Small device lines and university labs need to put photoresist on wafers, develop it and bake it without carrying wafers between benches.
We want one free-standing wafer photoresist coat and develop track, fed from cassettes.

1. Wafers: 150 mm with a 57.5 mm flat, in standard 25-slot cassettes (slots at 4.76 mm), one cassette in and one out. Touch wafers only on the back or edge.
2. Process: prime, coat, bake, cool and develop. Spin at up to 5,000 rpm and bake at 60 to 240 °C.
3. Output: 40 coated wafers an hour when no step lasts over 60 s.
4. Space: 950 mm wide, 1,850 mm deep and 2,100 mm high at most, with all fittings and the operator's terminal parked. At most 400 kg empty, and it must roll into place.
5. Power: one 120 V, 60 Hz, 15 A circuit, loaded to 12 A at most.
6. House services: air at 4 bar, vacuum, nitrogen, rinse water and cooling water on 6.35 mm tube; drain hose 12.7 mm; exhaust ducts of 50.8 mm outside diameter behind and 38.1 mm overhead.
7. Chemicals: resist, PGMEA, acetone, primer and TMAH developer. Keep them apart from mains parts, and keep solvent waste apart from developer waste. If a vessel bursts, its contents must be caught inside the machine.
8. Fire: the building's CO2, on 12 mm tube, must reach the chemical store.
9. Clean air: H14-filtered air must fall on every open wafer at 0.3 m/s or more.
10. Safety: the emergency stop, or opening a window onto the process area, must cut drives, heaters and chemical feeds. Wafers must stay held, also in a power cut.
11. Volume and cost: 30 machines a year, at a middle price. Spend where the wafer or the chemicals are touched, and save elsewhere.

# The design

**1. What the brief asks of the machine**

A coated wafer makes six moves: cassette, prime, chill, coat, bake, chill, cassette. Forty an hour allows 90 s each. Allowing 10 s a move, handling takes 60 s. The slowest station needs 60 s of process plus two moves, or 80 s. One handler with one hand is therefore enough.

The loads are small; the one to watch is at the spindle. The wafer's flat removes about 0.35 g at 72 mm radius. At 5,500 rpm this pulls sideways with 0.00035 × 0.072 × 576² = 8.4 N.

**2. Two lanes facing an aisle**

- A single row needs 2 × 168 (cassettes) + 2 × 220 (bowls) + 2 × 204 (heated chambers) + 2 × 160 (chill plates) = 1,504 mm without gaps. The frame and rear fittings add about 185 mm, which leaves too little of the 1,850 mm for gaps and a terminal in front.
- Two lanes of four stations, 230 mm either side of the centre, fit a frame of 730 × 1,020 mm.
- Left, from the front: send elevator, prime plate, chill plate, coater. Right: receive elevator, developer, bake plate, chill plate.
- The aisle between the decks is 76 mm wide and the handler's turn head 70 mm, so 3 mm stays free on each side.

**3. A handler without a vertical axis**

A lifting hand would save only the elevators' stepping. A flat plate still needs pins to free the wafer, and a spinning wafer must still sink into a cup. So the stations lift, and the handler only traverses, turns and reaches.

- The traverse runs 725 mm at 400 mm/s on a 12 mm ball screw of 20 mm lead, at 1,200 rpm. Over its 816 mm span, with a root of about 10 mm, the screw whirls near 1,800 rpm. A 10 mm lead would need 2,400 rpm.
- The hand is a 2 mm fork of hard-anodised 6061. Between wafers there is 4.76 − 0.675 = 4.09 mm, so about 1 mm stays free above and below. Its 76 mm gap passes the 64 mm chuck and the lift pins.
- The hand picks up 3 mm past the wafer's centre. As it retracts, the edge meets four pins with 0.05 mm radial play, which centres the wafer without a separate aligner. The pins are PEEK, because acetal would melt against a wafer fresh from a 240 °C plate.

**4. Elevators that hold their height**

Twenty-four pitches need 114.2 mm; the stroke is 125 mm. A Tr8 × 2 screw has a lead angle of about 5°, so friction holds the cassette without current.

**5. A spindle that rises, then sits on solid seats**

Lifting the bowl would drag its drain and exhaust duct along, so the spindle and motor rise 29 mm instead. A cylinder's guides alone would be a soft base for spinning, so the lift plate is pressed onto four posts.

- The pressing force at 4 bar is 201 mm² × 0.40 N/mm² = 80 N, plus about 24 N of weight. The plate tips most easily over the posts 43 mm to one side, and there it resists 104 N × 43 mm = 4.5 N m. The flat's pull gives 8.4 N × 193 mm = 1.6 N m.
- The 440C spindle carries vacuum through its bore, between two dry-running PTFE lips. At 5,500 rpm they see 3.5 m/s.
- The wafer spins 9 mm below the top of the cup's lip. The 160 mm opening clears it by 5 mm all round.
- Bowl, air ring and top ring are nested PTFE, which stands up to both solvent and developer. The rings lift out past the parked arms; the bowl follows once the chuck, the drain union and the jet tube are off.

**6. Heat on one plate, water in the next**

- Hot plates are 160 mm discs of 6061, each with a 200 W mica heater, standing on ceramic spacers. Three pins lift the wafer, and a lid closes the chamber.
- On the prime plate an O-ring at the rim keeps the vapour away from the heater. The vapour crosses the wafer and leaves by one 2 mm hole in the lid.
- Chill plates have a milled water channel closed by a brazed cover.

**7. Chemicals in front, mains behind**

- A partition splits the lower bay. The supply vessels stand in a welded 316 tray that nothing pierces. The sump has no room there and stands behind the partition, in a tray of its own.
- A bellows pump meters the resist, where the dose matters. Nitrogen pushes the developer and solvent and carries the primer vapour.
- Coater waste goes to jars; developer waste goes through a sump to the drain.
- The stop button and the window's switch drop two contactors in series. Vacuum valves are open at rest, so wafers stay held as long as house vacuum lasts.

**8. Frame and processes for thirty a year**

The frame takes 19.3 m of bar. Welded 40 × 40 × 3 steel tube would weigh about 67 kg and need a tapped hole for every panel. The 40 mm slotted aluminium profile weighs about 41 kg and takes nuts anywhere.

No mould or press tool pays at this volume, which shapes the parts as follows:

- **Bed, decks, walls, shelves:** 10 mm 6061 plate, laser-cut, then drilled or counterbored. One thickness serves all, and each deck's station holes are drilled in one jig.
- **Skins and trays:** stainless sheet, laser-cut and, where a part needs edges, folded with plain square bends.
- **Bowls, rings, nozzles, chucks, housings, lids:** turned, so they are round bodies with few milled features.
- **Handler blocks:** milled from solid, with each bearing seat bored.
- **Tubes:** sawn or bent, then welded where needed.
- **Bought:** motors, cylinders, guides, bearings, valves, pump, vessels, switchgear, filter unit, terminal and castors.

**9. Order of assembly**

1. Posts, base rails, castors, feet, floor plate and middle rails.
2. Power unit, partition, wet bay and sliding doors.
3. The bed, built aside with handler, elevators, walls and exhaust plenum, is lowered between the posts before the upper rails close the way.
4. Each deck with its stations, then bowls, chucks and arms, and last the reach slide, which sits above the decks.
5. Wiring, upper rails, fume hoses, filter and hood.
6. Front skins, rear service panel, windows, CO2 line, terminal arm and side panels.

**10. Check against the brief**

1. *Wafers and cassettes:* met; the elevators' 125 mm stroke covers the 114.2 mm from first to last slot, and contact is on the back or edge only.
2. *Process:* the spindle is laid out for 5,500 rpm with a 6,000 rpm motor; to be tested. Baking at 240 °C is to be tested: we estimate 130 W of loss at 275 °C against 200 W. The lid's FKM seal sits near the plate, and its temperature must be measured.
3. *Output:* 80 s against 90 s by calculation; to be tested. The handler may turn at only five places, which costs some travel. Develop runs with two bakes share one bake plate and are slower.
4. *Space and mass:* met on size, at about 850 × 1,650 × 1,842 mm. Mass is estimated at 300 kg, or nearer 330 kg with all sheet parts and wiring; to be weighed. At 400 kg, three castors would carry 133 kg each against a rating of 150 kg.
5. *Power:* the planned loads add up to 3 + 1 + 2 × 1.7 + 2 × 2 = 11.4 A; to be tested, since the spindles draw more while they speed up. The 24 V supply counts for 3 A here; at its full 480 W it would draw at least 4 A and bring the sum to 12.4 A, so its loads must be added up and its draw from the mains held to 3 A. With 0.6 A spare, the spindles' amplifiers are set to draw 2 A each at most, and the time to full speed must be tested with that limit.
6. *Services:* met: six unions take 6.35 mm tube, the drain's tail takes 12.7 mm hose, and the exhaust sockets are 50.8 mm wide behind and 38.1 mm overhead.
7. *Chemicals:* missed for the solvents: there is one canister for them, so the machine takes PGMEA or acetone, not both at once. It needs a second canister, for which room has to be found. The two wastes are kept apart. The supply vessels are parted from the mains parts, but the partition ends 55 mm below the bed, so only the bay's exhaust keeps vapour back there; to be tested. This gap must be sealed round its hoses, and so must the bed's openings above the wet bay, or vapour rises through them to the spin amplifiers. Separation is missed for the sump and for the supply and waste hoses that run through the rear bay, which holds the power unit. It is missed too between bed and decks, where dispense tubes are tied to the walls that carry the 120 V spin amplifiers. A wall must part the sump from power unit and isolator, and chemical hoses beside mains parts must run in drained outer tubes. Spill is met. The supply vessels' tray holds about 5 l around them, and the largest is 3 l. The sump's tray holds just under 2.6 l, so the sump is a slim tank of 2 l; one of 3.8 l would overflow it by 1.2 l. The waste jars hang behind the machine in a steel box welded to the rear panel, which holds 2.2 l below the panel's lowest hole there, against 1.8 l in both jars. The box ends a little above the drip jar's middle, so this jar is emptied with the other one, before it is half full.
8. *CO2:* met for the store, where a nozzle stands 34 mm in front of the partition. The coater has no nozzle of its own; the buyer has still to be asked whether it needs one.
9. *Clean air:* 450 m³/h through 0.28 m² gives 0.45 m/s under the filter. Missed at the cassettes, whose wafers lie 66 mm ahead of its opening. Missed also at the coater and the right chill plate, where half the wafer or more lies behind the opening. At the other four stations the wafer reaches 57 mm past the opening's side; the air speed there is to be tested. A larger filter must cover every open wafer at 0.3 m/s or more, and its fan's extra current must stay within 0.6 A. The lamp and both fume risers stand in its way and must move.
10. *Safety:* met for cutting power, and for the chemical feeds, whose valves close without current. Missed for holding wafers in a power cut: they are held only as long as house vacuum lasts, which the cut can end; a vacuum tank with a check valve must then hold them until the spindles stop. It must also make up for the air that empty chucks and hot plates let in through their open valves; its size has still to be worked out. The spindle's run-down time is to be tested.
11. *Volume and cost:* the processes suit 30 a year; not costed, so whether the price is a middle one is open until all parts and work are priced.

Other trade-offs:

- The loading front is open, so a hand can reach the handler, which can push with up to 250 N. It needs a guard or light curtain before use.
- The pump's purge and vent tubes would keep a lower door open. Each door therefore has a notch in its right edge, 28 mm deep and 30 mm high, and the right door closes round the tubes. The doors overlap by 30 mm, which covers the left one's notch. The tubes end under the base with nothing to catch resist or vapour; they need a closed waste vessel in a tray, which isn't in the model yet.
- Developer attacks aluminium, also the anodised decks, and poisons through the skin, so a sign on the hood calls for gloves, and a drained stainless drip plate must cover the deck round its cup. The plate's rim must stay below the reach slide, which passes 6 mm above the deck, and the way of its drain has still to be worked out.

The model that follows has none of the changes that are still called for above, and its release waits for all of them.

design.py (build123d, millimetres) builds the pieces and their assembly, and ends with product, the parts list, where each made piece names the folder of its shop programs. Its other words: bodies: what moves as one, the first standing still; joins: how the copies of a body hold; joints: a tree, each at 0 in the pose drawn; stops: copies that meet at the end of a range; couples: gears, screws, belts and cables; cables: drawn only; order: each copy with the way it comes from, and how far; show: about six seconds of the product at work; window: a spring in windows of both bodies; yearly: how many are made in a year; spec: the ratings, loads, sizes and flows of such a product; turn: leaves its place by turning; drives: what moves each axis; tools: tool points with their payload; harnesses: wires and cables with their ends, holds and runs, cut to length. Part 1 of 11:

FILE: design.py
"""Coat and develop track for 150 mm wafers.

Two lanes of stations face a middle aisle in which the handler runs. Left lane, from the front: send elevator,
prime plate, chill plate, coater. Right lane: receive elevator, developer, bake plate, chill plate.
"""

import math
from collections import defaultdict
from contextlib import contextmanager

from build123d import *


UP, DOWN, LEFT, RIGHT, FRONT, REAR = (0, 0, 1), (0, 0, -1), (-1, 0, 0), (1, 0, 0), (0, -1, 0), (0, 1, 0)
BOTH, CENTRE, CUT = (-1, 1), [(0, 0)], Mode.SUBTRACT


def grid(us, vs):
    return [(u, v) for u in us for v in vs]


def corners(u, v, about=(0, 0)):
    return grid((about[0] - u, about[0] + u), (about[1] - v, about[1] + v))


def polar(radius, angle, about=(0, 0)):
    return about[0] + radius * math.cos(math.radians(angle)), about[1] + radius * math.sin(math.radians(angle))


def circle_of(count, radius, start=0):
    return [polar(radius, start + k * 360 / count) for k in range(count)]


def on_x(points, x):
    return [(x, y, z) for y, z in points]


def on_y(points, y):
    return [(x, y, z) for x, z in points]


def on_z(points, z):
    return [(x, y, z) for x, y in points]


# ---------------------------------------------------------------- Sizes

# Metric screws
PITCH = {2.5: 0.45, 3: 0.5, 4: 0.7, 5: 0.8, 6: 1, 8: 1.25, 10: 1.5, 12: 1.75, 16: 1.5, 22: 1.5, 28: 1.5}
CLEARANCE = {2.5: 2.9, 3: 3.4, 4: 4.5, 5: 5.5, 6: 6.6, 8: 9, 10: 11}
CAP_HEAD = {2.5: (4.5, 2), 3: (5.5, 2.5), 4: (7, 3), 5: (8.5, 4), 6: (10, 5), 8: (13, 6), 10: (16, 8)}  # across, key
BUTTON_HEAD = {3: (5.7, 2), 4: (7.6, 2.5), 5: (9.5, 3), 6: (10.5, 4), 8: (14, 5)}
NUT = {4: (7, 3.2), 6: (10, 5.2), 10: (16, 8.4), 12: (18, 10.8)}  # across flats, high
BEARINGS = {"608": (8, 12.5, 22, 7), "6001": (12, 17.1, 28, 8), "6004": (20, 27, 42, 12)}  # bore, inner ring, outside, width

# Frame of 40 x 40 slot-8 profile
PROFILE, SLOT_W, SLOT_LIP, SLOT_DEPTH, CORE_D = 40, 8.2, 4.3, 12.2, 6.8
FRAME_X, FRAME_Y = 365, 510  # half sizes over the posts
POST_X, POST_Y = FRAME_X - PROFILE / 2, FRAME_Y - PROFILE / 2
CLEAR_X, CLEAR_Y = FRAME_X - PROFILE, FRAME_Y - PROFILE
KEY_HOLE_D = 6.5
BASE_Z, MID_RAIL_Z, HOOD_Z = 163, 665, 1420  # undersides of the rails
TOP_Z = 1800  # top of the hood
RAIL_LEVELS = [z + PROFILE / 2 for z in (BASE_Z, MID_RAIL_Z, HOOD_Z, TOP_Z - PROFILE)]
FLOOR_T, PLATE_T = 5, 10
FLOOR_Z = BASE_Z + PROFILE + FLOOR_T
BED_Z = MID_RAIL_Z + PROFILE + PLATE_T
FLOOR_SCREWS = corners(POST_X, 440) + grid((-POST_X, POST_X), (-200,))
CASTER_BEAM_T, CASTER_BEAM_W = 8, 120
CASTER_X, CASTER_Y, CASTER_TRAIL, WHEEL_D, WHEEL_W = 285, (-400, 355), 48, 125, 32
CASTER_H = BASE_Z - CASTER_BEAM_T
CASTER_BOLTS, CASTER_BEAM_SCREWS = corners(30, 40), corners(POST_X, 40)
CASTER_SWIVEL = (-20, -90, 228, 0)
LEG_W, LEG_Z, LEG_H, LEG_SCREWS = 25, 70, 180, (115, 150)
FOOT_LIFT, FOOT_L = 35, 90

# Skins
SKIN_T, PANEL_T, PANEL_OUT, PANEL_FLANGE = 1.5, 1.2, 10, 8
SILL_Z, APRON_Z, APRON_LEDGE = 1063, 663, 40
APRON_SCREWS = grid((-POST_X, POST_X), (45, 252))
HATCH_AT, HATCH_W, HATCH_H = (-203, 214), 210, 220
HATCH_SCREWS = corners(93, 98)
POST_COVER_W = 44
UPPER_COVER, LOWER_COVER = (1241, 360, 96), (439, 446, 170)  # middle, length, screws each side of the middle
KICK_Z, KICK_H, KICK_T, KICK_ARCH = 88, 127, 3, (278, 47)
KICK_SCREWS = grid((-POST_X, POST_X), (107,))
HOOD_X, HOOD_H = FRAME_X + PANEL_OUT, TOP_Z - HOOD_Z
HOOD_SCREWS = grid((-POST_X, POST_X), (150, 330))
HOOD_SIDE_Z, HOOD_SIDE_Y = 1462, 504
HOOD_SIDE_SCREWS = grid((-POST_Y, POST_Y), (180, 290))
STOP_AT, SOUNDER_AT, FILTER_GAUGE_AT, SIGN_AT = (-222, 74), (-176, 69), (195, 143), (0, 80)
FILTER_GAUGE_SCREWS = circle_of(3, 55, 90)
ROOF_SCREWS, CEILING_SCREWS = corners(POST_X, 400), corners(POST_X, 300)
FILTER_UNIT, FILTER_UNIT_Y = (535, 610, 250), 60
FILTER_TAP, FILTER_GAUGE_PORT = (160, -FILTER_UNIT[1] / 2, 130), (0, 25, -40)
LAMP_AT, LAMP_SCREWS = (20, -315), corners(45, 50)
UPPER_PANEL, LOWER_PANEL = (702, 360, 38, 329), (200, 499, 90, 463)  # underside, height, studs, catch pins
CATCH_SCREWS = grid((0,), (-15, 15))
PANEL_VENTS, PANEL_OUTLET_U, FAN_COLLAR_T, BAFFLE_V = grid((-28, 28), range(-48, 49, 12)), -330, 12, (15, 415)  # in the left lower panel
REAR_UPPER_SCREWS, REAR_LOWER_SCREWS = grid((-POST_X, POST_X), (60, 360)), grid((-POST_X, POST_X), (60, 460))
REAR_PANE_SCREWS = grid((-POST_X, POST_X), (40, 317))

# Side windows and sliding doors
PANE_T, STILE_W, STILE_T, STILE_H, STILE_SCREWS = 5, 50, 12, 397, (16, 325)
WINDOW_Y = FRAME_Y - STILE_W
SILL_T, SILL_H, SILL_LIP_T, SILL_LIP_H = 15, 23, 9, 31
FLAP_Z, FLAP_OUT, LUG_R, LUG_T, KNUCKLE_T, DISC_SPRING_H = 1437, 34, 20, 8, 10, 0.95
FLAP_BAR_Y, FLAP_BAR_T, FLAP_SCREWS = 489, 6, grid((-380, 0, 380), (0,))
LEFT_HEAD_Z = 1440
TRACK_W, TRACK_H, TRACK_GAUGE, TRACK_SCREWS = 28, 12, 18, grid((-250, 250), (0,))
DOOR_W, DOOR_H, DOOR_X = 340, 452, (-155, 38)
DOOR_NOTCH = 28, 30, 197  # depth, height and middle; the closed doors overlap by 30

# Terminal arm
ARM_BRACKET_Z, ARM_BLOCK_Z, ARM_Z = 788, 832, 887
ARM_BRACKET_SCREWS = grid((0,), (10, 88))
ARM_PIVOT, LINK_L, LINK_W, LINK_H, WASHER_T = (402, -536), 150, 25, 50, 2
LINK_ANGLES, TRAY_ANGLE = (200, 217), 6.5
ARM_SOCKET_AT, ARM_CABLE_Z, TRAY_CABLE_AT, LINK_CLIP_AT, CLIP_EYE = (36, -11), 66, (0, 66), (20, -5), (10, 5.3)
APRON_WAY = (CLEAR_X - 12, ARM_BRACKET_Z + ARM_CABLE_Z - APRON_Z)
RISER_H, RISER_SCREWS = 33, circle_of(4, 38, 45)
TRAY_W, TRAY_L, TRAY_T, TRAY_MIDDLE = 275, 480, 20, (65, -112)
TERMINAL_W, TERMINAL_L, TERMINAL_H, TERMINAL_LID_H, TERMINAL_AT = 245, 195, 33, 18, (22, -63)
KEEPER_AT, KEEPER_SCREWS = (82, -160.5), grid((-45, 45), (-14,))
MOUSE_AT, MOUSE_ANGLE = (30, -258), 52

# Extinguishing line
FIRE_PIPE_D, FIRE_RISER, FIRE_LOW_Z, FIRE_TOP_Z = 16, (-342, 544), 145, 1520
FIRE_ELBOW, FIRE_NOZZLE, FIRE_NOZZLE_Z, FIRE_TOP_X = (-402, 172), (-306, -96), 570, -262
FIRE_INLET_Z, FIRE_INLET_OUT, FIRE_INLET_BORE = 905, 37, 10
FIRE_CLAMP_Z, CLAMP_HALF_H, CLAMP_SUNK, CLAMP_SCREWS = (300, 961), 18, 6, grid((-13, 13), (0,))
FIRE_BRACKET_SCREWS = (45, 70), (7, 32)

# Lanes and stations. A station's origin is on the deck's top under the wafer's centre, and its x points to the aisle.
WAFER_D, WAFER_T, WAFER_FLAT = 150, 0.675, 57.5  # SEMI M1
TIGHT, SNUG, LEAD_IN = 0.02, 0.01, 0.5  # interference of press fits, of bearing seats (k5 and N7), and their chamfers
SENSOR_L, SENSOR_GAP, FINE_PITCH, THIN_NUT = 30, 0.8, {5: 0.5, 8: 1}, {5: (8, 2.5), 8: (13, 4)}
LANE_X, DECK_Z, AISLE_X, DECK_X, DECK_Y = 230, 1045, 38, 360, 469
CASSETTE_Y, WELL_X, WELL_Y = -366, 143, -262  # the well clears the wafers by 10 and the platform by a finger's 25
BAKE_Y, CHILL_Y, SPIN_Y = {-1: -150, 1: 155}, {-1: 80, 1: 355}, {-1: 345, 1: -110}  # left and right lane
WALL_Y = {-1: (-250, 207, 461), 1: (-250, 28, 461)}
WALL_H, WALL_INNER, WALL_SCREWS = DECK_Z - PLATE_T - BED_Z, 112, grid((-75, 95), (0,))
BED_SCREWS, BED_END_SCREWS = grid((-POST_X, POST_X), (-430, 100)), grid((-290, 290), (POST_Y,))
BED_LEVER_AT, LEVER_L, LEVER_RISE = (-POST_X, -267), 78, 15
BED_EYES, DOWEL_D, DOWEL_L, WALL_DOWEL = corners(200, POST_Y), 6, 16, [(-55, 0)]
LIFT_STROKE, LIFT_DOWN_Z = 30, 23  # of chucks, pins and lids; the top of chucks and pins at rest
CHUCK_STROKE = LIFT_STROKE - 1  # the spindle lands on its seats before the piston bottoms
CYLINDER_SCREWS, CYLINDER_PLATE_SCREWS, CYLINDER_L = corners(11, 28), [(-8, -27), (8, 27)], 76
NEMA11, NEMA17, NEMA23, SERVO_60 = corners(11.5, 11.5), corners(15.5, 15.5), corners(23.57, 23.57), circle_of(4, 35, 45)
NEMA17_PAIR = NEMA17[::3]  # two screws across the pilot hold the lightly loaded motors
COUPLING_L, COUPLING_SCREWS = 30, (5, 25)
CROSSBAR_Z, CROSSBAR_W, CROSSBAR_END_T, CROSSBAR_SCREWS = 1112, 20, 6, grid((0,), (12, 34))
SHIELD_AT, SHIELD_W, SHIELD_H = (-242, -499), 145, 45
REFLECTOR_AT, REFLECTOR_SCREWS, REFLECTOR_EAR = (-134, -462), grid((-18, 18), (0,)), (162, -455)

# Spin stations
SHELF_Z, SHELF_SCREWS = -45, [(-112, -80), (-112, 90), (95, -95), (95, 90)]
BOWL_R, BOWL_H, BOWL_STEP, BOWL_SPIGOT_R = 110, 56, 36, 30
BOWL_GUTTER_Z, BOWL_WEIR_Z, BOWL_BOSS_Z, BOWL_COLLAR_Z = 8, 20, 50, 54
STANDPIPE_D, STANDPIPE_L, STANDPIPE_TOP, STANDPIPE_GROOVES, SKIRT_R = 35, 60, 28, (12, 17, 22), 94
DUCT_TOP, DUCT_SLEEVE_L, DUCT_SLEEVE_CUFF = -70, 71, 15
DUCT_AT, DUCT_D, DRAIN_AT, DRAIN_D, RINSE_AT, JET_D = (23, 70), 40, (25, -76), 12.7, (-38, 0), 4
DRAIN_L, DRAIN_HEAD_D, DRAIN_HEAD_T, DRAIN_GROOVES, JET_L, JET_GROOVES, GROOVE_W = 50, 15, 1.5, (3, 5.5), 85, (7, 10, 13), 1.1
BOWL_UNION_L, BOWL_UNION_SOCKET, CUP_STEM_L, CUP_STEM_D, CUP_UNION_L, CUP_UNION_SOCKET = 46, 16, 22, 8.04, 28, 10
JET_Z, JET_BORE, JET_TIP_L, JET_ORIFICE, JET_UNION_L, JET_UNION_LEG, JET_UNION_SOCKET = -30, 2, 5, 0.8, 22, 18, 10
CHUCK_D, CHUCK_H, CHUCK_SOCKET, CHUCK_BORE = 64, 24, 16, 10
CHUCK_MOUTH_D, CHUCK_MOUTH_L = 12, 6.5  # the O-ring passes the drive slot untouched
CHUCK_RING_D, CHUCK_RING_DOWN, CHUCK_RING_W = 7.6, 3, 2  # groove for an O-ring 7.5 x 1.5
CHUCK_CYLINDER_AT = (52, 0)
SPIN_PLATE_Z = SHELF_Z - PLATE_T - CYLINDER_L - CHUCK_STROKE
SEAT_POSTS, SEAT_POST_D, SEAT_POST_L, SEAT_STUD_L, SEAT_D, SEAT_T = grid((-34, 88), (-43, 43)), 12, SHELF_Z - SPIN_PLATE_Z, 9.5, 18, 6
HOUSING_D, LANTERN_PILOT_D, PILOT_H, PILOT_PLAY = 50, 56, 2, 0.03
HOUSING_H, HOUSING_SCREWS, LANTERN_H, LANTERN_SCREWS = 70, circle_of(4, 19.5, 45), 40, circle_of(4, 33, 45)
SPINDLE_TOP, SPINDLE_TAIL = LIFT_DOWN_Z - CHUCK_H + CHUCK_SOCKET - SPIN_PLATE_Z, -23
SEAL_TRACK_R = 5.99  # under the bearings' bore, so that they pass the seals' tracks untouched
SPINDLE_WAIST = [(5.5, 27), (5.5, 43)]  # keeps the cross hole's edge from the upper lip
WAIST_ENDS, JOURNAL_Z = (24, 46), 59.5
ARM_L, ARM_H, ARM_TO_CENTRE, ARM_PARKED, NOZZLE_Z = 145, 92, 49, 101.5, 35
ARM_POST_AT = polar(-ARM_L, ARM_TO_CENTRE)
ARM_SWING, DRIP_CUP_AT, BUSH_SCREWS = ARM_PARKED - ARM_TO_CENTRE, polar(ARM_L - 6, ARM_PARKED, ARM_POST_AT), grid((0,), (-12.5, 12.5))
NOZZLE_SEAT, NOZZLE_THREAD_L, GRIP_THREAD, GRIP_L = 17, 16, 6, 14
ARM_PATH = [(-14, 0, 0), (ARM_L, 0, 0), (ARM_L, 0, NOZZLE_Z + NOZZLE_SEAT - ARM_H)], 8, 1.5, 16  # corners, tube, wall, bend radius
RINSE_ARM_H, RINSE_KNEE, RINSE_LEG, RINSE_SLANT = 78, 91, 42, 45  # its jet meets the wafer right under the dispense nozzle
RINSE_ARM_PATH = on_y([(-14, 0), (RINSE_KNEE, 0), polar(RINSE_LEG, -RINSE_SLANT, (RINSE_KNEE, 0))], 0), *ARM_PATH[1:]
RINSE_NOZZLES = {-1: "Edge nozzle", 1: "Water nozzle"}
NOZZLE_TIPS = {"Edge nozzle": (0.4, 2), "Water nozzle": (2, 5)}  # orifice and its length
ARM_SENSOR_AT, ARM_FLAG_Z, SPINDLE_PORT = polar(28.5, ARM_PARKED, ARM_POST_AT), 8, (0, -24, HOUSING_H / 2)

# Bake and chill stations
HOT_PLATE_D, HOT_PLATE_T, PLATE_TOP, INSULATOR_H = 160, 12, 30, 12
PLATE_SCREWS, LIFT_PINS, PIN_D, PIN_L = circle_of(3, 60, 60), circle_of(3, 32), 3, 74
HANGERS, HANGER_L, PIN_BASE_T, SPIDER_T = circle_of(3, 52), 75, 5, 6
WATER_R, WATER_STUB_D, WATER_STUB_BORE, WATER_STUB_L, WATER_UNION_L, WATER_UNION_SOCKET = 47, 8, 4, 44, 32, 13
PLATE_FEEDS = [polar(WATER_R, angle) for angle in (-30, 30)]
PULL_DOWN_R, VACUUM_STUB_L, PROBE_L, HEATER_TAIL = 50, 42, 40, 30
PULL_DOWN_AT = (0, PULL_DOWN_R)
RING_R, RING_BORE_R, RING_SCREWS = 102, 83, [polar(94, angle) for angle in (50, 140, 220, 310)]
GASKET_R, GASKET_T, GASKET_ROOM = 88, 1, 0.8
RIM_GROOVE_D, RIM_GROOVE_Z, RIM_GROOVE_W, GAS_PORT_ANGLE, GAS_JET_D, GAS_JET_Z, PRIME_VENT_D = 157.5, 1.5, 5.5, -50, 2, 9, 2
LID_H, LID_RODS, LID_CYLINDER_AT = 22, [polar(95.5, angle) for angle in (120, 240)], (-88, 0)
YOKE_Z = -PLATE_T - CYLINDER_L - LIFT_STROKE
COVER_R, COVER_H, COVER_SCREW_Z, COVER_SCREW_WAYS = 67.5, 58, 28, on_z(circle_of(2, 1, 45), 0)
STUB_D, STUB_L = 22, 66
FUME_RISERS, FUME_RISER_D, FUME_RISER_Z = [(-308, -140), (308, 145)], 25, 1452
FUME_ELBOW_SCREWS = grid((-23, 23), (0,))
FUME_TAP, COLLAR_SCREW_Z = (0, -8.5, 108), 6

# Cassette elevators, heights over the bed
ELEVATOR_STROKE, ELEVATOR_DROP = 125, {-1: 0, 1: 125}  # the receiving cassette fills from its top slot
MAST_X, MAST_W, MAST_H, MAST_FEET = -100, 200, 503, grid((-95,), (-84, 84))
GUIDE_Z, GUIDE_H, GUIDE_SCREWS = 165, 62, grid((-20, 20), (186,))
SCREW_X, BUMPER_T = -58, 3
ELEVATOR_RODS, LEAD_NUT_SCREWS = grid((SCREW_X,), (-55, 55)), grid((0,), (-8, 8))
PLATFORM_Z = GUIDE_Z + GUIDE_H + BUMPER_T + ELEVATOR_STROKE
LOCATORS, LOCATOR_SCREWS = grid((-14.2, 14.2), (0,)), grid((0,), (-16, 16))
PLATFORM_X, PLATFORM_W, CASSETTE_INSIDE, CASSETTE_PLAY = (-65, 60), 156, 138, 0.4
CASSETTE_SENSOR_AT, ELEVATOR_SENSOR_AT = (0, 40), dict(zip(BOTH, reversed(ELEVATOR_RODS)))
SLOT_SENSOR_TIP = (-80, 32, 377.5)  # level with a wafer on the hand
SLOT_PITCH, FIRST_SLOT, WAFER_SLOT_W, CASSETTE_H = 4.76, 14.53, 1.9, 143  # SEMI E1

# Handler, heights over the bed
TRAVERSE, REACH, OVERREACH = (-368, 357), 180, 3  # REACH ends at a station's centre; wafers are picked up OVERREACH further out
TURN_PLACES = (-280, 0, 80, 250, 345)  # the controller turns the handler only at these places of the traverse, where it clears bowls and rings
WAY_X, WAY_L, WAY_SCREWS, WAY_BLOCK_SCREWS, WAY_H = 52, 840, grid((0,), range(-360, 361, 120)), corners(12.5, 12.5), 16
RAIL_DATUM, BEARING_PLATE_SCREWS = grid((-WAY_X - (15 + DOWEL_D) / 2,), (-412, 412)), grid((-17, 17), (0,))
SADDLE_Y, SADDLE_H, SADDLE_WING = 35, 39, 12
BALL_SCREW_Z, BALL_SCREW_Y, BALL_NUT_SCREWS = 35, (-420, 396), grid((-16, 16), (0,))
TAIL_BLOCK_SCREWS, DRIVE_BLOCK_SCREWS, DRIVE_BLOCK_L = grid((-20, 20), (-10,)), grid((-12, 12), (8, 38)), 60
END_STOP_X, END_STOP_SCREWS = 68, grid((0,), (7, 19))
END_STOPS = [Pos(END_STOP_X, end + s * (SADDLE_Y + BUMPER_T)) * Rot(0, 0, 90 - s * 90) for s, end in zip(BOTH, TRAVERSE)]
COLUMN_D, COLUMN_H, COLUMN_SCREWS, HEAD_H, GEARHEAD_SCREWS = 70, 220, circle_of(4, 30, 45), 54, circle_of(4, 14, 45)
TURN_FLANGE_Z, TURN_FLANGE_SCREWS, TURN_MOTOR_L, TURN_BORE = 61, circle_of(4, 19, 45), 90, 8
SLIDE_T, SLIDE_X, SLIDE_SCREWS, SLIDE_BLOCK_SCREWS = 6, 115, grid(range(-100, 101, 40), (0,)), corners(5, 7.5)
BELT_PLATE_Y, BELT_PLATE_T, BELT_PLATE_SCREWS = 26, 4, grid((-70, 30, 80), (-3,))
PULLEY_X, PULLEY_Z, PULLEY_R, BELT_Y, BELT_W, BELT_T = 101, 14, 4.84, 17, 6, 0.63  # GT2: 16 teeth at 2 mm; the belt's back, under teeth 0.75 high
BELT_SLIT, BELT_GROOVE_D, BELT_GROOVES = 0.7, 1.2, grid(range(-3, 4, 2), (-0.2,))  # 1.5 high in all for the belt's 1.38
HAND_PAD_X, FOIL_X, FOIL_L, FOIL_W, FOIL_T, HAND_SEAL_ROOM = 88, 44.5, 101, 7.6, 0.3, 0.75
CARRIER_Z, CARRIER_H, HAND_T, HAND_L, HAND_SCREWS = 10, 23, 2, 140, corners(11.5, 6)
BELT_RUN_Z, HAND_PORT, HAND_HOSE_WAY, BEARING_CAP_T = PULLEY_Z + PULLEY_R - CARRIER_Z, (0, -12, 12), (0, -20, -3.2), 1.5
TRAVERSE_SENSOR_AT, TRAVERSE_SENSOR_Z, SENSOR_BRACKET_SCREWS = (98, TRAVERSE[1] + 21), 22, grid((-18,), (-7, 7))
TURN_FLAG_Z, COLUMN_SENSOR_WAY_Z, REACH_SENSOR_AT, SADDLE_X = 17, 105, (-80, 4.5), 75
CENTRING_Z, CENTRING_T, CENTRING_SCREWS, CENTRING_PIN_D, CENTRING_SPIGOT_D = 2 * PULLEY_Z + 1, 3, grid((3.5 - SLIDE_X,), (-4.5, 4.5)), 8, 4
CENTRING_PINS = [polar((WAFER_D + CENTRING_PIN_D + 0.1) / 2, s * angle, (HAND_L - REACH / 2, 0)) for s in BOTH for angle in (153, 107)]
IDLER_X, REACH_LIPS = PULLEY_X + OVERREACH, [REACH / 2 + 15 + BUMPER_T + more for more in (0, OVERREACH)]
DRIVE_BLOCK_H, COUPLING_POCKET_Y, COUPLING_GUARD_SCREWS = 65, 34, grid((-25.5, 25.5), (0,))

# Electrics
POWER_AT, POWER_W, POWER_D, POWER_H, POWER_FEET = (-242, 95), 220, 200, 398, corners(60, 80, (-20, 0))
POWER_SEAM_Z, POWER_COVER_HOLES = 287, [(80, 126), (-45, 46), (-84, 31), (-62, 11)]
POWER_COVER_SCREWS, FAN_AT, FAN_SCREWS, INLET_AT = grid((50,), (132, 262, 343)), (2, 168), corners(52.5, 52.5), (51, 58)
INLET_SCREWS, INLET_PINS = grid((-22, 22), (0,)), [(-7, -2), (0, 2), (7, -2)]
DIN_LEVELS, DIN_SCREWS = (68, 197, 328), grid((-80, 80), (0,))
POWER_LAP, HEADERS, HEADER_WAYS, HEADER_PITCH, LACING_X, LACING_TIES = 40, grid((-20, -44, -68), (10,)), 24, 5.08, -82, (60, 125, 230, 310)
HEADER_L = 124
CHASSIS_EARTH_AT, FRAME_EARTH_AT, REAR_EARTH_AT, EARTH_LUG_Z = (-45, 82), (-250, 440), (100, 400), 4
DECK_EARTH_AT, BED_EARTH_AT = (105, 35), (20, 290)
DRIP_ROOF_L, DRIP_ROOF_W, DRIP_ROOF_H, DRIP_ROOF_FALL = 118, 208, 32, 5
EARTH_TAB_L, COVER_TABS, GROMMET_D, APRON_GROMMET_D = 12, [(-85, 85), (-85, 300)], 28, 10
# Width, height and depth of what sits on the rails
DIN_SIZES = {
    "Main breaker": (35, 85, 68), "Branch breakers": (70, 85, 68), "Contactor": (35, 85, 68), "Safety relay": (22.5, 100, 112),
    "Power supply": (65, 124, 125), "Controller": (120, 100, 75), "Heater relay": (22.5, 90, 100), "Fuse module": (17.5, 90, 100), "Terminal row": (64, 70, 52),
}
VENT_COVER_Z, VENT_COVER_H, VENT_SCREW_Z = 706, 352, (12, 161, 305)
VENT_SLOTS, VENT_WINDOW = grid(range(-166, 111, 92), range(246, 325, 26)), (32, 100)
VENT_NOTCHES, VENT_HOLE = ((158, 54, 5), (-195, 22, 12), (-258, 40, 18)), (32, 142)  # middle, width and depth of each notch
CHASSIS_X, CHASSIS_Y, CHASSIS_FEET, CONTROLLER_AT = -100, {-1: 60, 1: 353}, grid((16,), (-80, 80)), (-28, 91)
BOARD_Z, BOARD_W, BOARD_H, BOARD_T, BOARD_SCREWS, CHASSIS_SLOT_Z = 260, 160, 70, 1.6, corners(75, 30), 170
AMPLIFIER_AT, AMPLIFIER_SCREWS = (-72, 123), grid((0,), (-70, 70))
SWITCHES_AT, SWITCH_SCREWS, SWITCH_PORT = grid((-62,), (76, 148, 220)), grid((0,), (-15, 15)), (15, -40, 16)
DUCT_SPAN, WIRE_DUCT_SCREWS = (-445, 432), grid((0,), (-380, 0, 380))
DUCT_TIES = {"tubes": grid((-6,), (330, 240, -140)), "cables": grid((8,), (-90, -170))}
GUARD_Z, GUARD_SCREWS = 1150, grid((0,), (-24, 24))
HOOD_LINE_WAY, CEILING_WAY, LAMP_LEAD = (85, 452), (298, 440), (0, 40)

# Fluids and exhaust
DRIP_TRAY, DRIP_TRAY_T, DRIP_TRAY_H = (-294, 300, -466, -88), 2, 33
TRAY_Z, STAND_T = FLOOR_Z + DRIP_TRAY_T, 5
TRAY_PAD_T, TRAY_PAD_SCREWS, STAND_FOOT = 8, grid((-40, 40), (0,)), -27
REGULATOR_PANEL = Location(Plane((-272, -388, TRAY_Z), FRONT, LEFT))
VALVE_PANEL = Location(Plane((-225, -252, TRAY_Z), FRONT, LEFT))
FLUID_PANEL = Location(Plane((-28, -372, TRAY_Z), RIGHT, FRONT))
STAND_FEET = [(u, TRAY_PAD_T + STAND_T, STAND_FOOT) for u, _ in TRAY_PAD_SCREWS]
REGULATORS = grid((-50, 0, 50), (331, 211)) + grid((-50, 0), (91,))
GAUGES = grid((-50, 0, 50), (251,)) + grid((-50, 0), (131,))
MAIN_VALVE_AT, MAIN_GAUGE_AT, MAIN_REGULATOR_AT = (-14, 262), (10, 180), (-8, 135)
FLOW_METER_AT, FILTER_AT, VALVES_AT, MANIFOLD_AT = (-42, 230), (104, 296), [(38, 256), (38, 350), (-12, 350)], (0, 85)
UPRIGHT_SCREWS, VALVE_SCREWS, MANIFOLD_SCREWS = grid((0,), (-52, 52)), grid((-10, 10), (0,)), grid((-102, 102), (0,))
MANIFOLD_X = 110  # half its length
PUMP_AT, PUMP_Z, PUMP_PADS = (165, -392), TRAY_Z + TRAY_PAD_T, (-36, 36)
PUMP_FEET = [(u, v) for u, _ in TRAY_PAD_SCREWS for v in PUMP_PADS]
# Tubes and their ports
TUBE_D, DISPENSE_TUBE_D, DRIP_HOSE_D, DRAIN_HOSE_D, BAY_HOSE_D = 6.35, 3.2, 10, 16, 30
REGULATOR_PORTS = {"in": (0, -11, -38), "out": (-10, 6, -38), "gauge": (10, 6, -38)}
DISTRIBUTORS, DISTRIBUTOR_PORTS, DISTRIBUTOR_SCREWS = {"air": 95, "vacuum": 45, "nitrogen": 70}, range(-36, 37, 12), grid((-48, 48), (0,))
RINSE_VALVES_AT, RINSE_OUTLETS, MANIFOLD_FEEDS = grid((-58, -100), (350,)), on_y(grid((-8.5, 8.5), (16,)), 24), on_x(grid((-18, 0, 18), (10,)), MANIFOLD_X)
PURGE_PORT, CHECK_VALVE_L = (-11, 24, 16), 26
SUPPLY_VALVES = {3: ("Nitrogen valve-1", UP), 5: ("Water valve-1", LEFT), 4: ("Water valve-2", LEFT)}  # the union that each sits on, and the way of its coil
SUPPLY_VALVE_L, SUPPLY_VALVE_LEAD, SUPPLY_VALVE_VENT, PLENUM_VENT_X = 56, (29, 0, 40), (54, 0, 28), -215
PUMP_INLET, PUMP_OUTLET, CAP_PORT_AT, PILOT_PORT = (-5, 28, 30), (-58, -8, 60), (-11, 0), (0, 15, 38)
TUBE_WINDOWS = [(-2, 272), (-95, 272), (-42, 138)]
VESSEL_H = {"Resist bottle": 215, "Buffer tank": 150, "Pressure canister": 290, "Primer bubbler": 170, "Sump": 245}
GAS_PORT_AT, DISPENSE_WAY_AT, WET_WAY_AT, JAR_WAY_Z = polar(72, GAS_PORT_ANGLE), (-75, -152), (-60, 40), 440
# The pump's purge and vent tubes leave by the notch in the right door's edge and hang under the base: points and headings
PURGE_TUBE = [((304, -470, 402), FRONT), ((305, -562, 380), (0.3, -0.2, -1)), ((330, -545, 292), (1, 0.2, -0.6)), ((396, -526, 160), (0.3, 0, -1)), ((412, -488, 80), REAR), ((355, -370, 160), (-0.4, 0.4, 1))]
BOTTLE_AT, BUFFER_AT, BUBBLER_AT, CANISTERS_AT, SUMP_AT = (235, -275), (140, -290), (-30, -268), [(-90, -180), (45, -180)], (110, 60)
BOND_STUD_AT, CANISTER_TAB, BUBBLER_TAB, SUMP_PORT_AT = (-125, -44), (0, 76, 70), (-49, 0, 70), (-18, 0)
SUMP_TRAY, SUMP_R, SUMP_OUTLET, SPIGOT_L, DRAIN_UNION_AT = (-136, 210, -28, 218), 57, (0, 80, 50), 24, (-170, 75)
PARTITION_X, PARTITION_Y, PARTITION_H, PARTITION_FEET = (-256, 371), -62, 442, grid((-215, 50, 310), (-15,))
PARTITION_WAYS, BAY_EXHAUST_AT, BAY_STUB_D = [(-90, 72), (-165, 60)], (-22, 62), 25
LEAK_SENSORS_AT, LEAK_SENSOR_H, LEVEL_SWITCH_AT, LEVEL_SWITCH_H = [(-205, -125), (-70, 135)], 14, (-25, 0, 16), 14
PLENUM_X, PLENUM_Y, PLENUM_Z, PLENUM_W, PLENUM_SCREWS = (-240, 290), 400, 520, 100, grid((16,), (-35, 35))
OUTLET_X, OUTLET_D, OUTLET_BORE, OUTLET_Y = 250, 54, 50.8, 562
EXHAUST_TAP_X, EXHAUST_TAP_H = 245, 30
UNIONS, ISOLATOR_AT, MAINS_GLAND_AT = grid((255, 295), (85, 125, 165)), (-20, 200), (-20, 110)  # on the lower rear panel
JARS_AT, JAR_OUT, JAR_BOX = [(192, 310), (85, 366)], 54, (39, 238, 120, 305)
JAR_INLET_Z, BARRIER_AT, BARRIER_H, BARRIER_T, BARRIER_SCREWS = 34, (85, 270), 90, 26, grid((0,), (-35, 35))

# Cables and hoses of the axes. TIES are places along the bed.
STEPPER_DRIVES, STEPPER_DRIVE_X, STEPPER_DRIVE_H = [(-1, -55), (1, 258), (1, 108)], -15, 28  # left lane, right lane, handler
STEPPER_DRIVE_SCREWS, AXIS_HEADERS, SUPPLY_HEADER = grid((0,), (-66, 66)), grid((25,), range(-45, 46, 30)), (-25, 10)
INPUT_HEADERS, CYLINDER_LEAD, VACUUM_SENSOR_L = grid((0,), range(-48, 43, 18)), (32, -30), 22
LANE_AXES = {-1: (0, 1, 2, 3), 1: (3, 1, 0, 2)}  # headers of elevator, bake pins, chill pins and dispense arm
STEPPER_CABLE_D, SENSOR_CABLE_D, HOSE_D, HAND_HOSE_D, TIE_MOUNT_H, SOCKET_OUT, SOCKET_UP = 3.9, 3, 4, 3, 3.5, 6, 4
TIE_HOLE_D, TIE_HOLES, TIE_EDGE, TIE_PLAY = 3.5, grid((0,), (-4.5, 4.5)), 7, 1.5  # a tie goes through a pair of holes, or through one behind an edge
BED_WAY_X, HOSE_WAY_AT, HAND_HOSE_Y, COLUMN_WAY_Z = 170, (76, -112), 45, 60
WALL_WINDOW, WALL_WINDOW_H, SILL_TIES, CHASSIS_TIE_Y = (-32.5, 82.5), 240, (0, 16, 33, 50), 87
CHAIN_X, CHAIN_Y, CHAIN_R, CHAIN_L, CHAIN_W, CHAIN_H, CHAIN_PIN_Y, CHAIN_BRACKET_T = 91, -26, 50, 600, 16, 17, -16, 3  # 568 from pin to pin: 411 each way
CHAIN_BRACKET_H, CHAIN_BRACKET_SCREWS, CHAIN_END_SCREWS = 2 * CHAIN_R - WAY_H - SADDLE_WING, grid((-47, -35), (0,)), grid((-17,), (-4, 4))
AMPLIFIER_SOCKETS, SPIN_LEADS = [(-13.5, 116, 45), (-13.5, 116, 15)], [(-30, 20, -90), (-30, 8, -80)]
AMPLIFIER_MAINS, AMPLIFIER_LINK = (25, 40, -50), (25, 40, -15)
SPIN_LOOPS = [(-105, 28, -235), (-85, 22, -245)]
CYLINDER_PORTS, ELBOW_MOUTH, FITTING_L, BARB_L = on_x(grid((0,), (-16, -52)), 16.5), (17, 0, 8), 16, 7
VALVE_STATIONS, VALVE_PORTS, LANE_VALVES, HAND_VALVE = range(-90, 91, 12), (6, 14), {-1: (15, 14, 13, 12), 1: (0, 1, 2, 3)}, 6
GRIP_VALVES = {"Coat grip": LANE_VALVES[-1][3], "Hand grip": HAND_VALVE, "Develop grip": LANE_VALVES[1][3]}
GRIP_SENSORS = dict(zip(GRIP_VALVES, ("Vacuum sensor-1", "Hand vacuum sensor-1", "Vacuum sensor-2")))
ELEVATOR_TIES = {-1: (-238,), 1: (55, -90, -235)}
AIR_LINE_X, AIR_TIES = 110, {-1: (-260, -70, 130), 1: (-260, -100, 195)}
VALVE_LINE_X, VALVE_TIES = 133, {-1: (-60, -225), 1: (225, -60, -225)}
WET_LINE_X, WET_TIES = 72, {-1: (-325, -200, 140), 1: (-325, -215, -12)}

# Free lengths of each harness from end or hold to the next, in the order of its runs
FREE_LENGTHS = {
    "Power loom": (67, 110, 85, 220, 240, 150, 140, 100, 85, 75, 100, 95, 105, 100, 105, 100, 170, 170, 170, 170, 135, 130, 105, 105, 122, 132, 120, 140, 148, 158, 167, 172, 142, 157, 240, 240),
    "Rear panel bond": (140,),
    "Plenum bond": (275,),
    "Main air": (190,),
    "Main air set": (135,),
    "Cylinder air": (140,),
    "Pilot air": (360,),
    "Vacuum": (160,),
    "Developer gas": (195,),
    "Developer gas set": (370,),
    "Solvent gas": (245,),
    "Solvent gas set": (305,),
    "Primer gas": (285,),
    "Primer gas set": (290,),
    "Resist gas": (370,),
    "Resist gas set": (565,),
    "Purge gas": (350,),
    "Gauge 1": (76,),
    "Gauge 2": (76,),
    "Gauge 3": (76,),
    "Gauge 4": (76,),
    "Gauge 5": (76,),
    "Gauge 6": (83,),
    "Resist to buffer": (180,),
    "Resist to pump": (240,),
    "Resist to filter": (435,),
    "Resist to valve": (109,),
    "Developer": (320,),
    "Primer": (220,),
    "Solvent": (305,),
    "Pilots": (195, 205, 105, 200, 110, 195, 95, 195, 180, 195, 67, 195, 75, 195, 66),
    "Traverse": (205, 180, 120, 215, 140),
    "Handler": (95, 95, 135, 130, 135, 195, 255, 225, 185, 96, 76, 225, 54, 255, 48, 45, 245, 165, 155, 130, 185, 85, 170, 95, 175, 110),
    "Left elevator": (200, 185, 220, 170),
    "Left bake pins": (225,),
    "Left chill pins": (250,),
    "Left arm": (305, 90, 355, 160),
    "Send cassette": (235, 250, 280, 270, 185),
    "Left chuck switches": (320, 145),
    "Left lid switches": (195, 140),
    "Coat spin power": (210,),
    "Coat spin encoder": (150,),
    "Left air": (115, 245, 195, 205, 490, 435, 75, 145, 75, 155, 75, 60, 75, 80, 80, 470, 80, 235, 200),
    "Left feed": (107, 95, 350, 100, 170, 100, 110, 280),
    "Left drive link": (225,),
    "Left controller link": (210,),
    "Left amplifier link": (195, 205, 110),
    "Left valves": (420, 170, 520),
    "Left thermocouple": (360,),
    "Left liquids": (285, 155, 150, 155, 130, 355, 665, 460, 585, 165, 150, 180, 199),
    "Right elevator": (220, 150, 150, 185, 300, 170),
    "Right bake pins": (250,),
    "Right chill pins": (210,),
    "Right arm": (305, 90, 360, 165),
    "Receive cassette": (290, 144, 220, 270, 270, 270, 240),
    "Right chuck switches": (290, 145),
    "Right lid switches": (205, 130),
    "Develop spin power": (210,),
    "Develop spin encoder": (150,),
    "Right air": (115, 260, 165, 300, 495, 445, 75, 145, 75, 155, 75, 60, 75, 80, 80, 620, 80, 235, 200),
    "Right feed": (281, 157, 140, 310, 130, 160, 74, 150, 380),
    "Right drive link": (250,),
    "Handler drive link": (360,),
    "Right controller link": (210,),
    "Right amplifier link": (195, 320, 110),
    "Right valves": (395, 295, 175, 520),
    "Right thermocouple": (375,),
    "Right liquids": (170, 295, 280, 395, 115, 230, 555, 550, 580, 165, 150, 180, 199),
    "Pressure switches": (315, 150, 142, 146, 213, 291),
    "Level switches": (125, 420, 155, 290, 425, 330, 240),
    "Hood": (260, 210, 472, 135, 240, 170, 100, 365, 445, 300, 215, 150, 170, 75, 245, 130, 340),
    "Filter pressure": (240,),
    "Supply cord": (48, 53, 115, 310),
    "Inlet cord": (225, 116, 275, 170),
    "Facility lines": (170, 90, 380, 225, 250, 350, 190, 305, 420, 255, 390, 340, 290, 295, 430, 360, 65, 420, 140, 390, 225),
    "Solvent bond": (115,),
    "Primer bond": (340,),
    "Tray bond": (195,),
    "Left plate bond": (60,),
    "Left deck bond": (395,),
    "Right plate bond": (60,),
    "Right deck bond": (415,),
    "Bed bond": (630,),
    "Cylinder air set": (110,),
    "Pilot air set": (300,),
    "Vacuum set": (100,),
    "Prime purge": (240,),
    "Cooling flow": (280, 240, 435),
    "Cooling link": (420, 240, 425),
    "Cooling return": (420, 195, 530),
    "Alarms": (220, 415, 355, 160, 410),
    "Jar probe": (295,),
    "Supply valves": (195, 430, 135, 120),
    "Nitrogen vent": (320,),
    "Bay exhaust": (465,),
    "Sump drain": (330,),
    "Right bowl drain": (505,),
    "Right cup drain": (720,),
    "Left bowl drain": (650,),
    "Left cup drain": (740,),
    "Terminal": (275, 415),
    "Front": (240, 225, 80, 260, 281, 585, 256, 185, 130),
}

# Materials and finishes
AL, AL_PROFILE, AL_SHEET, STEEL = "aluminium 6061-T6", "aluminium 6063-T6", "aluminium 5052-H32", "mild steel S235"
SS304, SS316, SS440C, ACETAL = "stainless steel 304", "stainless steel 316", "stainless steel 440C", "acetal (POM)"
BRUSHED, BRIGHT, CLEAR_ANODISED, BLACK_ANODISED = "stainless steel", "aluminium", "aluminium", "#26262b anodised aluminium"
BLACK, WHITE, GREY, BEIGE = "#2b2b30 paint", "#f1f1ee paint", "#55575e paint", "#d8d3c4 paint"
BLACK_PLASTIC, WHITE_PLASTIC, GREY_PLASTIC, BLUE_PLASTIC = "#1c1c1f plastic", "#f4f4f0 plastic", "#a3a9b5 plastic", "#1f74d8 plastic"
TINTED, HARD_ANODISED, DARK_PLASTIC = "#141a22 clear", "#4a4a48 anodised aluminium", "#3a3d44 plastic"

# ---------------------------------------------------------------- Features, used inside BuildPart


def block(x0, x1, y0, y1, z0, z1, mode=Mode.ADD):
    with Locations(((x0 + x1) / 2, (y0 + y1) / 2, (z0 + z1) / 2)):
        Box(abs(x1 - x0), abs(y1 - y0), abs(z1 - z0), mode=mode)


def bosses(points, way, d, length, mode=Mode.ADD):
    with Locations(*[Plane(point, z_dir=way) for point in points]):
        Cylinder(d / 2, length, align=(Align.CENTER, Align.CENTER, Align.MIN), mode=mode)


def holes(points, way, d, depth):
    """Holes into a face that looks along way."""
    bosses(points, -Vector(way), d, depth, CUT)


def screw_holes(points, way, size, depth, sunk=0):
    """Clearance holes, counterbored if the heads are sunk."""
    holes(points, way, CLEARANCE[size], depth)
    if sunk:
        holes(points, way, CAP_HEAD[size][0] + 1, sunk)


def tapped(points, way, size, depth):
    """Blind threads, with the tap drill three pitches deeper."""
    holes(points, way, size, depth)
    holes(points, way, round(size - PITCH[size], 1), depth + 3 * PITCH[size])


def seats(points, way, d, depth):
    """Bores for bearings and bushes, with a lead-in."""
    holes(points, way, d, depth)
    with Locations(*[Plane(point, z_dir=-Vector(way)) for point in points]):
        Cone(d / 2 + LEAD_IN, d / 2, LEAD_IN, align=(Align.CENTER, Align.CENTER, Align.MIN), mode=CUT)


def turned(profile, mode=Mode.ADD):
    """A profile of (radius, z) corners, revolved about z."""
    with BuildSketch(Plane.XZ, mode=Mode.PRIVATE) as section:
        Polygon(*profile, align=None)
    revolve(section.sketch, Axis.Z, mode=mode)


def prism(outline, length, plane=Plane.XY, mode=Mode.ADD):
    with BuildSketch(plane, mode=Mode.PRIVATE) as section:
        Polygon(*outline, align=None)
    extrude(section.sketch, length, dir=plane.z_dir, mode=mode)


def pads(points, w, h, radius, length, plane=Plane.XY, mode=Mode.ADD):
    """Rounded rectangles about the points of a plane, extruded along its normal."""
    with BuildSketch(plane, mode=Mode.PRIVATE) as section:
        with Locations(*points):
            RectangleRounded(w, h, radius)
    extrude(section.sketch, length, dir=plane.z_dir, mode=mode)


def flange(plane, a, b, depth, t, inside=1):
    """A square bend, of inside radius inside x t, on the edge a to b of a sheet whose outer face is plane and lies left of that edge."""
    start, run = plane.from_local_coords(a), plane.from_local_coords(b) - plane.from_local_coords(a)
    out, r = run.normalized().cross(plane.z_dir), (inside + 1) * t
    with BuildSketch(Plane(start, out, out.cross(plane.z_dir)), mode=Mode.PRIVATE) as section:
        with BuildLine():
            RadiusArc((0, 0), (r, -r), r)
            Polyline((r, -r), (r, -depth), (r - t, -depth), (r - t, -r))
            RadiusArc((r - t, -r), (0, -t), t - r)
            Line((0, -t), (0, 0))
        make_face()
    extrude(section.sketch, run.length, dir=run.normalized())


def pan(plane, u0, u1, v0, v1, t, left=0, right=0, bottom=0, top=0, inside=1):
    """A sheet with its outer face on plane, u0 to u1 by v0 to v1 overall, with flanges of the given depths folded behind it."""
    r = (inside + 1) * t
    u0, u1, v0, v1 = u0 + r * bool(left), u1 - r * bool(right), v0 + r * bool(bottom), v1 - r * bool(top)
    flat = [(u0, v0), (u1, v0), (u1, v1), (u0, v1)]
    prism(flat, -t, plane)
    for k, depth in enumerate((bottom, right, top, left)):
        if depth:
            flange(plane, flat[k], flat[(k + 1) % 4], depth, t, inside)


def bent_tube(points, d, wall, radius):
    with BuildLine(mode=Mode.PRIVATE) as path:
        FilletPolyline(*points, radius=radius)
    with BuildSketch(Plane(points[0], z_dir=Vector(points[1]) - Vector(points[0])), mode=Mode.PRIVATE) as section:
        Circle(d / 2)
        Circle(d / 2 - wall, mode=CUT)
    sweep(section.sketch, path.wire())


def sleeve(outside, bore, length):
    with BuildPart() as part:
        with BuildSketch():
            Circle(outside / 2)
            Circle(bore / 2, mode=CUT)
        extrude(amount=length)
    return part.part


def grooves(d, top, depths, width):
    """Grooves round a shaft, down to the diameter d, that begin at these depths under top."""
    for depth in depths:
        z = top - depth
        turned([(d / 2, z), (d, z), (d, z - width), (d / 2, z - width)], CUT)


def hexagon(across_flats, z0, z1, mode=Mode.ADD):
    prism(circle_of(6, across_flats / math.sqrt(3)), z1 - z0, Plane.XY.offset(z0), mode)


# ---------------------------------------------------------------- Parts list and assembly record

pieces, places, bodies = {}, defaultdict(list), defaultdict(list, frame=[])
joins, joints, stops, couples, drives, cables, harnesses, order = [], [], [], [], [], [], [], []
open_steps, open_bodies, steps_with, home_sensors, earth_points, tie_seats = [order], ["frame"], {}, {}, {}, defaultdict(list)


def made(name, material, finish, **more):
    def listed(make):
        pieces[name] = {"folder": make.__name__.removeprefix("make_"), "material": material, "finish": finish, **more}
        return make

    return listed


def bought(name, sold_as, finish, grams, **more):
    def listed(make):
        pieces[name] = {"bought": sold_as, "finish": finish, "grams": grams, **more}
        return make

    return listed


def standard(name, sold_as, finish=BRUSHED, **more):
    pieces[name] = {"bought": sold_as, "finish": finish, **more}
    return name


def threads(points, way, size, depth, male=False, pitch=PITCH):
    return [{"male": male, "d": size, "pitch": pitch[size], "from": point, "to": tuple(Vector(point) - Vector(way) * depth)} for point in points]


def point_of(at, point=(0, 0, 0)):
    return [round(v, 4) for v in (at * Pos(*point)).position]


def way_of(at, way):
    return [round(v, 6) for v in (at * Pos(*way)).position - at.position]


def facing(point, way):
    return Location(Plane(point, z_dir=way))


def copy_of(piece, at):
    places[piece].append(at)
    name = f"{piece}-{len(places[piece])}"
    bodies[open_bodies[-1]].append(name)
    return name


def step(names, way=UP, travel=60, **how):
    steps_with.update(dict.fromkeys(names, open_steps[-1]))
    way_in = how if "path" in how else {"from": way, "travel": travel, **how}
    open_steps[-1].append({"put": names, **way_in} if open_steps[-1] else {"put": names})


def put_all(piece, ats, way=UP, travel=60, join=None, **how):
    """One step of the assembly: copies of a piece come from way, each joined as join = (copy, kind) says."""
    names = [copy_of(piece, at) for at in ats]
    step(names, way, travel, **how)
    joins.extend([name, *join] for name in names if join)
    return names


def put(piece, at, way=UP, travel=60, join=None, **how):
    return put_all(piece, [at], way, travel, join, **how)[0]

def put_unit(parts, way=UP, travel=60):
    """The parts (piece, place, body) of one bought unit, in one step."""
    names = []
    for piece, at, carrier in parts:
        with body(carrier):
            names.append(copy_of(piece, at))
    step(names, way, travel)
    return names


@contextmanager
def body(name):
    open_bodies.append(name)
    yield
    open_bodies.pop()


@contextmanager
def group(name, way=UP, travel=100):
    open_steps.append([])
    yield
    steps = open_steps.pop()
    step([f"@{name}"], way, travel)
    open_steps[-1].insert(-1, {"group": name, "steps": steps})


def screws(head, size, length, points, way, at=Location(), travel=None, **how):
    """Screws whose heads bear at the points and look along way, both given in the frame at."""
    norm = {"Cap": "ISO4762", "Button": "ISO7380", "Set": "ISO4026"}[head]
    piece = standard(f"{head} screw M{size}x{length}", f"{norm} M{size}x{length}")
    return put_all(piece, [at * facing(point, way) for point in points], way_of(at, way), travel or length + 2, **how)


def locked(piece, n=None):
    """The join of a screw that is set in thread-locking adhesive, in copy n of a piece or in its latest one."""
    return f"{piece}-{n or len(places[piece])}", "glue"


def slot_nuts(points, way, slot, at=Location()):
    """Hammer nuts, dropped into a slot that runs along slot and turned across it."""
    for point in points:
        place = at * Location(Plane(point, slot, way))
        put("Slot nut", place, way_of(at, way), 15, turn={"at": point_of(place), "axis": way_of(at, way), "angle": 90})


def ball_bearing(size, at, turning, way, travel=40):
    """Gives the outer and the inner ring; the inner one belongs to the body that turns."""
    outer, inner = (standard(f"Bearing {size} {ring} ring", f"BEARING {size}", "steel") for ring in ("outer", "inner"))
    return put_unit([(outer, at, open_bodies[-1]), (inner, at, turning)], way, travel)


def joint(name, kind, on, moves, at, axis, span=None, **more):
    joints.append({"name": name, "type": kind, "on": on, "moves": moves, "at": at, "axis": axis, **({"range": span} if span else {}), **more})


def stop(name, at, *between):
    stops.append({"joint": name, "at": at, "between": between})


def drive(name, by, rated, peak, speed, **more):
    drives.append({"joint": name, "by": by, "rated": rated, "peak": peak, "speed": speed, **more})


def copies(piece, shape):
    return [at * shape for at in places[piece]]


# ---------------------------------------------------------------- Standard parts


def make_cap_screw(size, length):
    head, key = CAP_HEAD[size]
    r, edge = size / 2, size / 10
    with BuildPart() as part:
        turned([(0, -length), (r - edge, -length), (r, edge - length), (r, 0), (head / 2, 0), (head / 2, size - edge), (head / 2 - edge, size), (0, size)])
        hexagon(key, 0.45 * size, size, CUT)
    return part.part


def make_button_screw(size, length):
    head, key = BUTTON_HEAD[size]
    r, edge, high = size / 2, size / 10, 0.55 * size
    with BuildPart() as part:
        with BuildSketch(Plane.XZ):
            with BuildLine():
                Polyline((0.62 * key, high), (0, high), (0, -length), (r - edge, -length), (r, edge - length), (r, 0), (head / 2, 0), (head / 2, 0.15 * high))
                RadiusArc((head / 2, 0.15 * high), (0.62 * key, high), -0.6 * head)
            make_face()
        revolve(axis=Axis.Z)
        hexagon(key, 0.35 * high, high, CUT)
    return part.part


def make_set_screw(size, length):
    with BuildPart() as part:
        turned([(0, -length), (0.38 * size, -length), (size / 2, 0.12 * size - length), (size / 2, 0), (0, 0)])
        hexagon(size / 2, -size / 2, 0, CUT)
    return part.part


def make_nut(size, table=NUT):
    across_flats, high = table[size]
    with BuildPart() as part:
        hexagon(across_flats, 0, high)
        Hole(size / 2)
    return part.part


def circlip(groove, outside, t):
    with BuildPart() as part:
        bosses([(groove / -40, 0, 0)], UP, outside - groove / 20, t)
        Hole(groove / 2)
        block(0, outside, -1, 1, 0, t, CUT)
    return part.part


@bought("Spindle circlip", "circlip DIN 471 12 x 1, spring clip for shafts", BRUSHED, 0.5, flexible=True)
def make_spindle_circlip():
    return circlip(11.5, 15.5, 1)


@bought("Turn circlip", "circlip DIN 471 20 x 1.2, spring clip for shafts", BRUSHED, 1.3, flexible=True)
def make_turn_circlip():
    return circlip(19, 24.2, 1.2)


def make_outer_ring(size):
    bore, between, outside, width = BEARINGS[size]
    return sleeve(outside, between + 0.4, width)


def make_inner_ring(size):
    bore, between, outside, width = BEARINGS[size]
    return sleeve(between, bore, width)


def make_o_ring(bore, cord):
    with BuildPart() as part:
        Torus((bore + cord) / 2, cord / 2)
    return part.part


def make_bumper():
    with BuildPart() as part:
        turned([(0, -3), (4.2, -3), (5, 0), (0, 0)])
    return part.part


def make_friction_washer():
    return sleeve(20, 10.5, WASHER_T)


def make_pane_washer():
    return sleeve(12, 6.4, 1.6)


def make_catch_pin():
    with BuildPart() as part:
        turned([(0, 0), (2, 0), (2, 9.5), (1.5, 10), (0, 10)])
    return part.part


def make_clinch_nut():  # the sheet flows into its undercut, which is left out
    with BuildPart() as part:
        turned([(2, -0.9), (2.7, -0.9), (2.7, 0), (3.95, 0), (3.95, 2), (2, 2)])
    return part.part


standard("Bumper", "FOOT 10x3", "black rubber")
standard("Chuck seal", "ORING 7.5x1.5", "black rubber", material="rubber FKM")
standard("Hand seal", "ORING 4x1", "black rubber", material="rubber FKM")
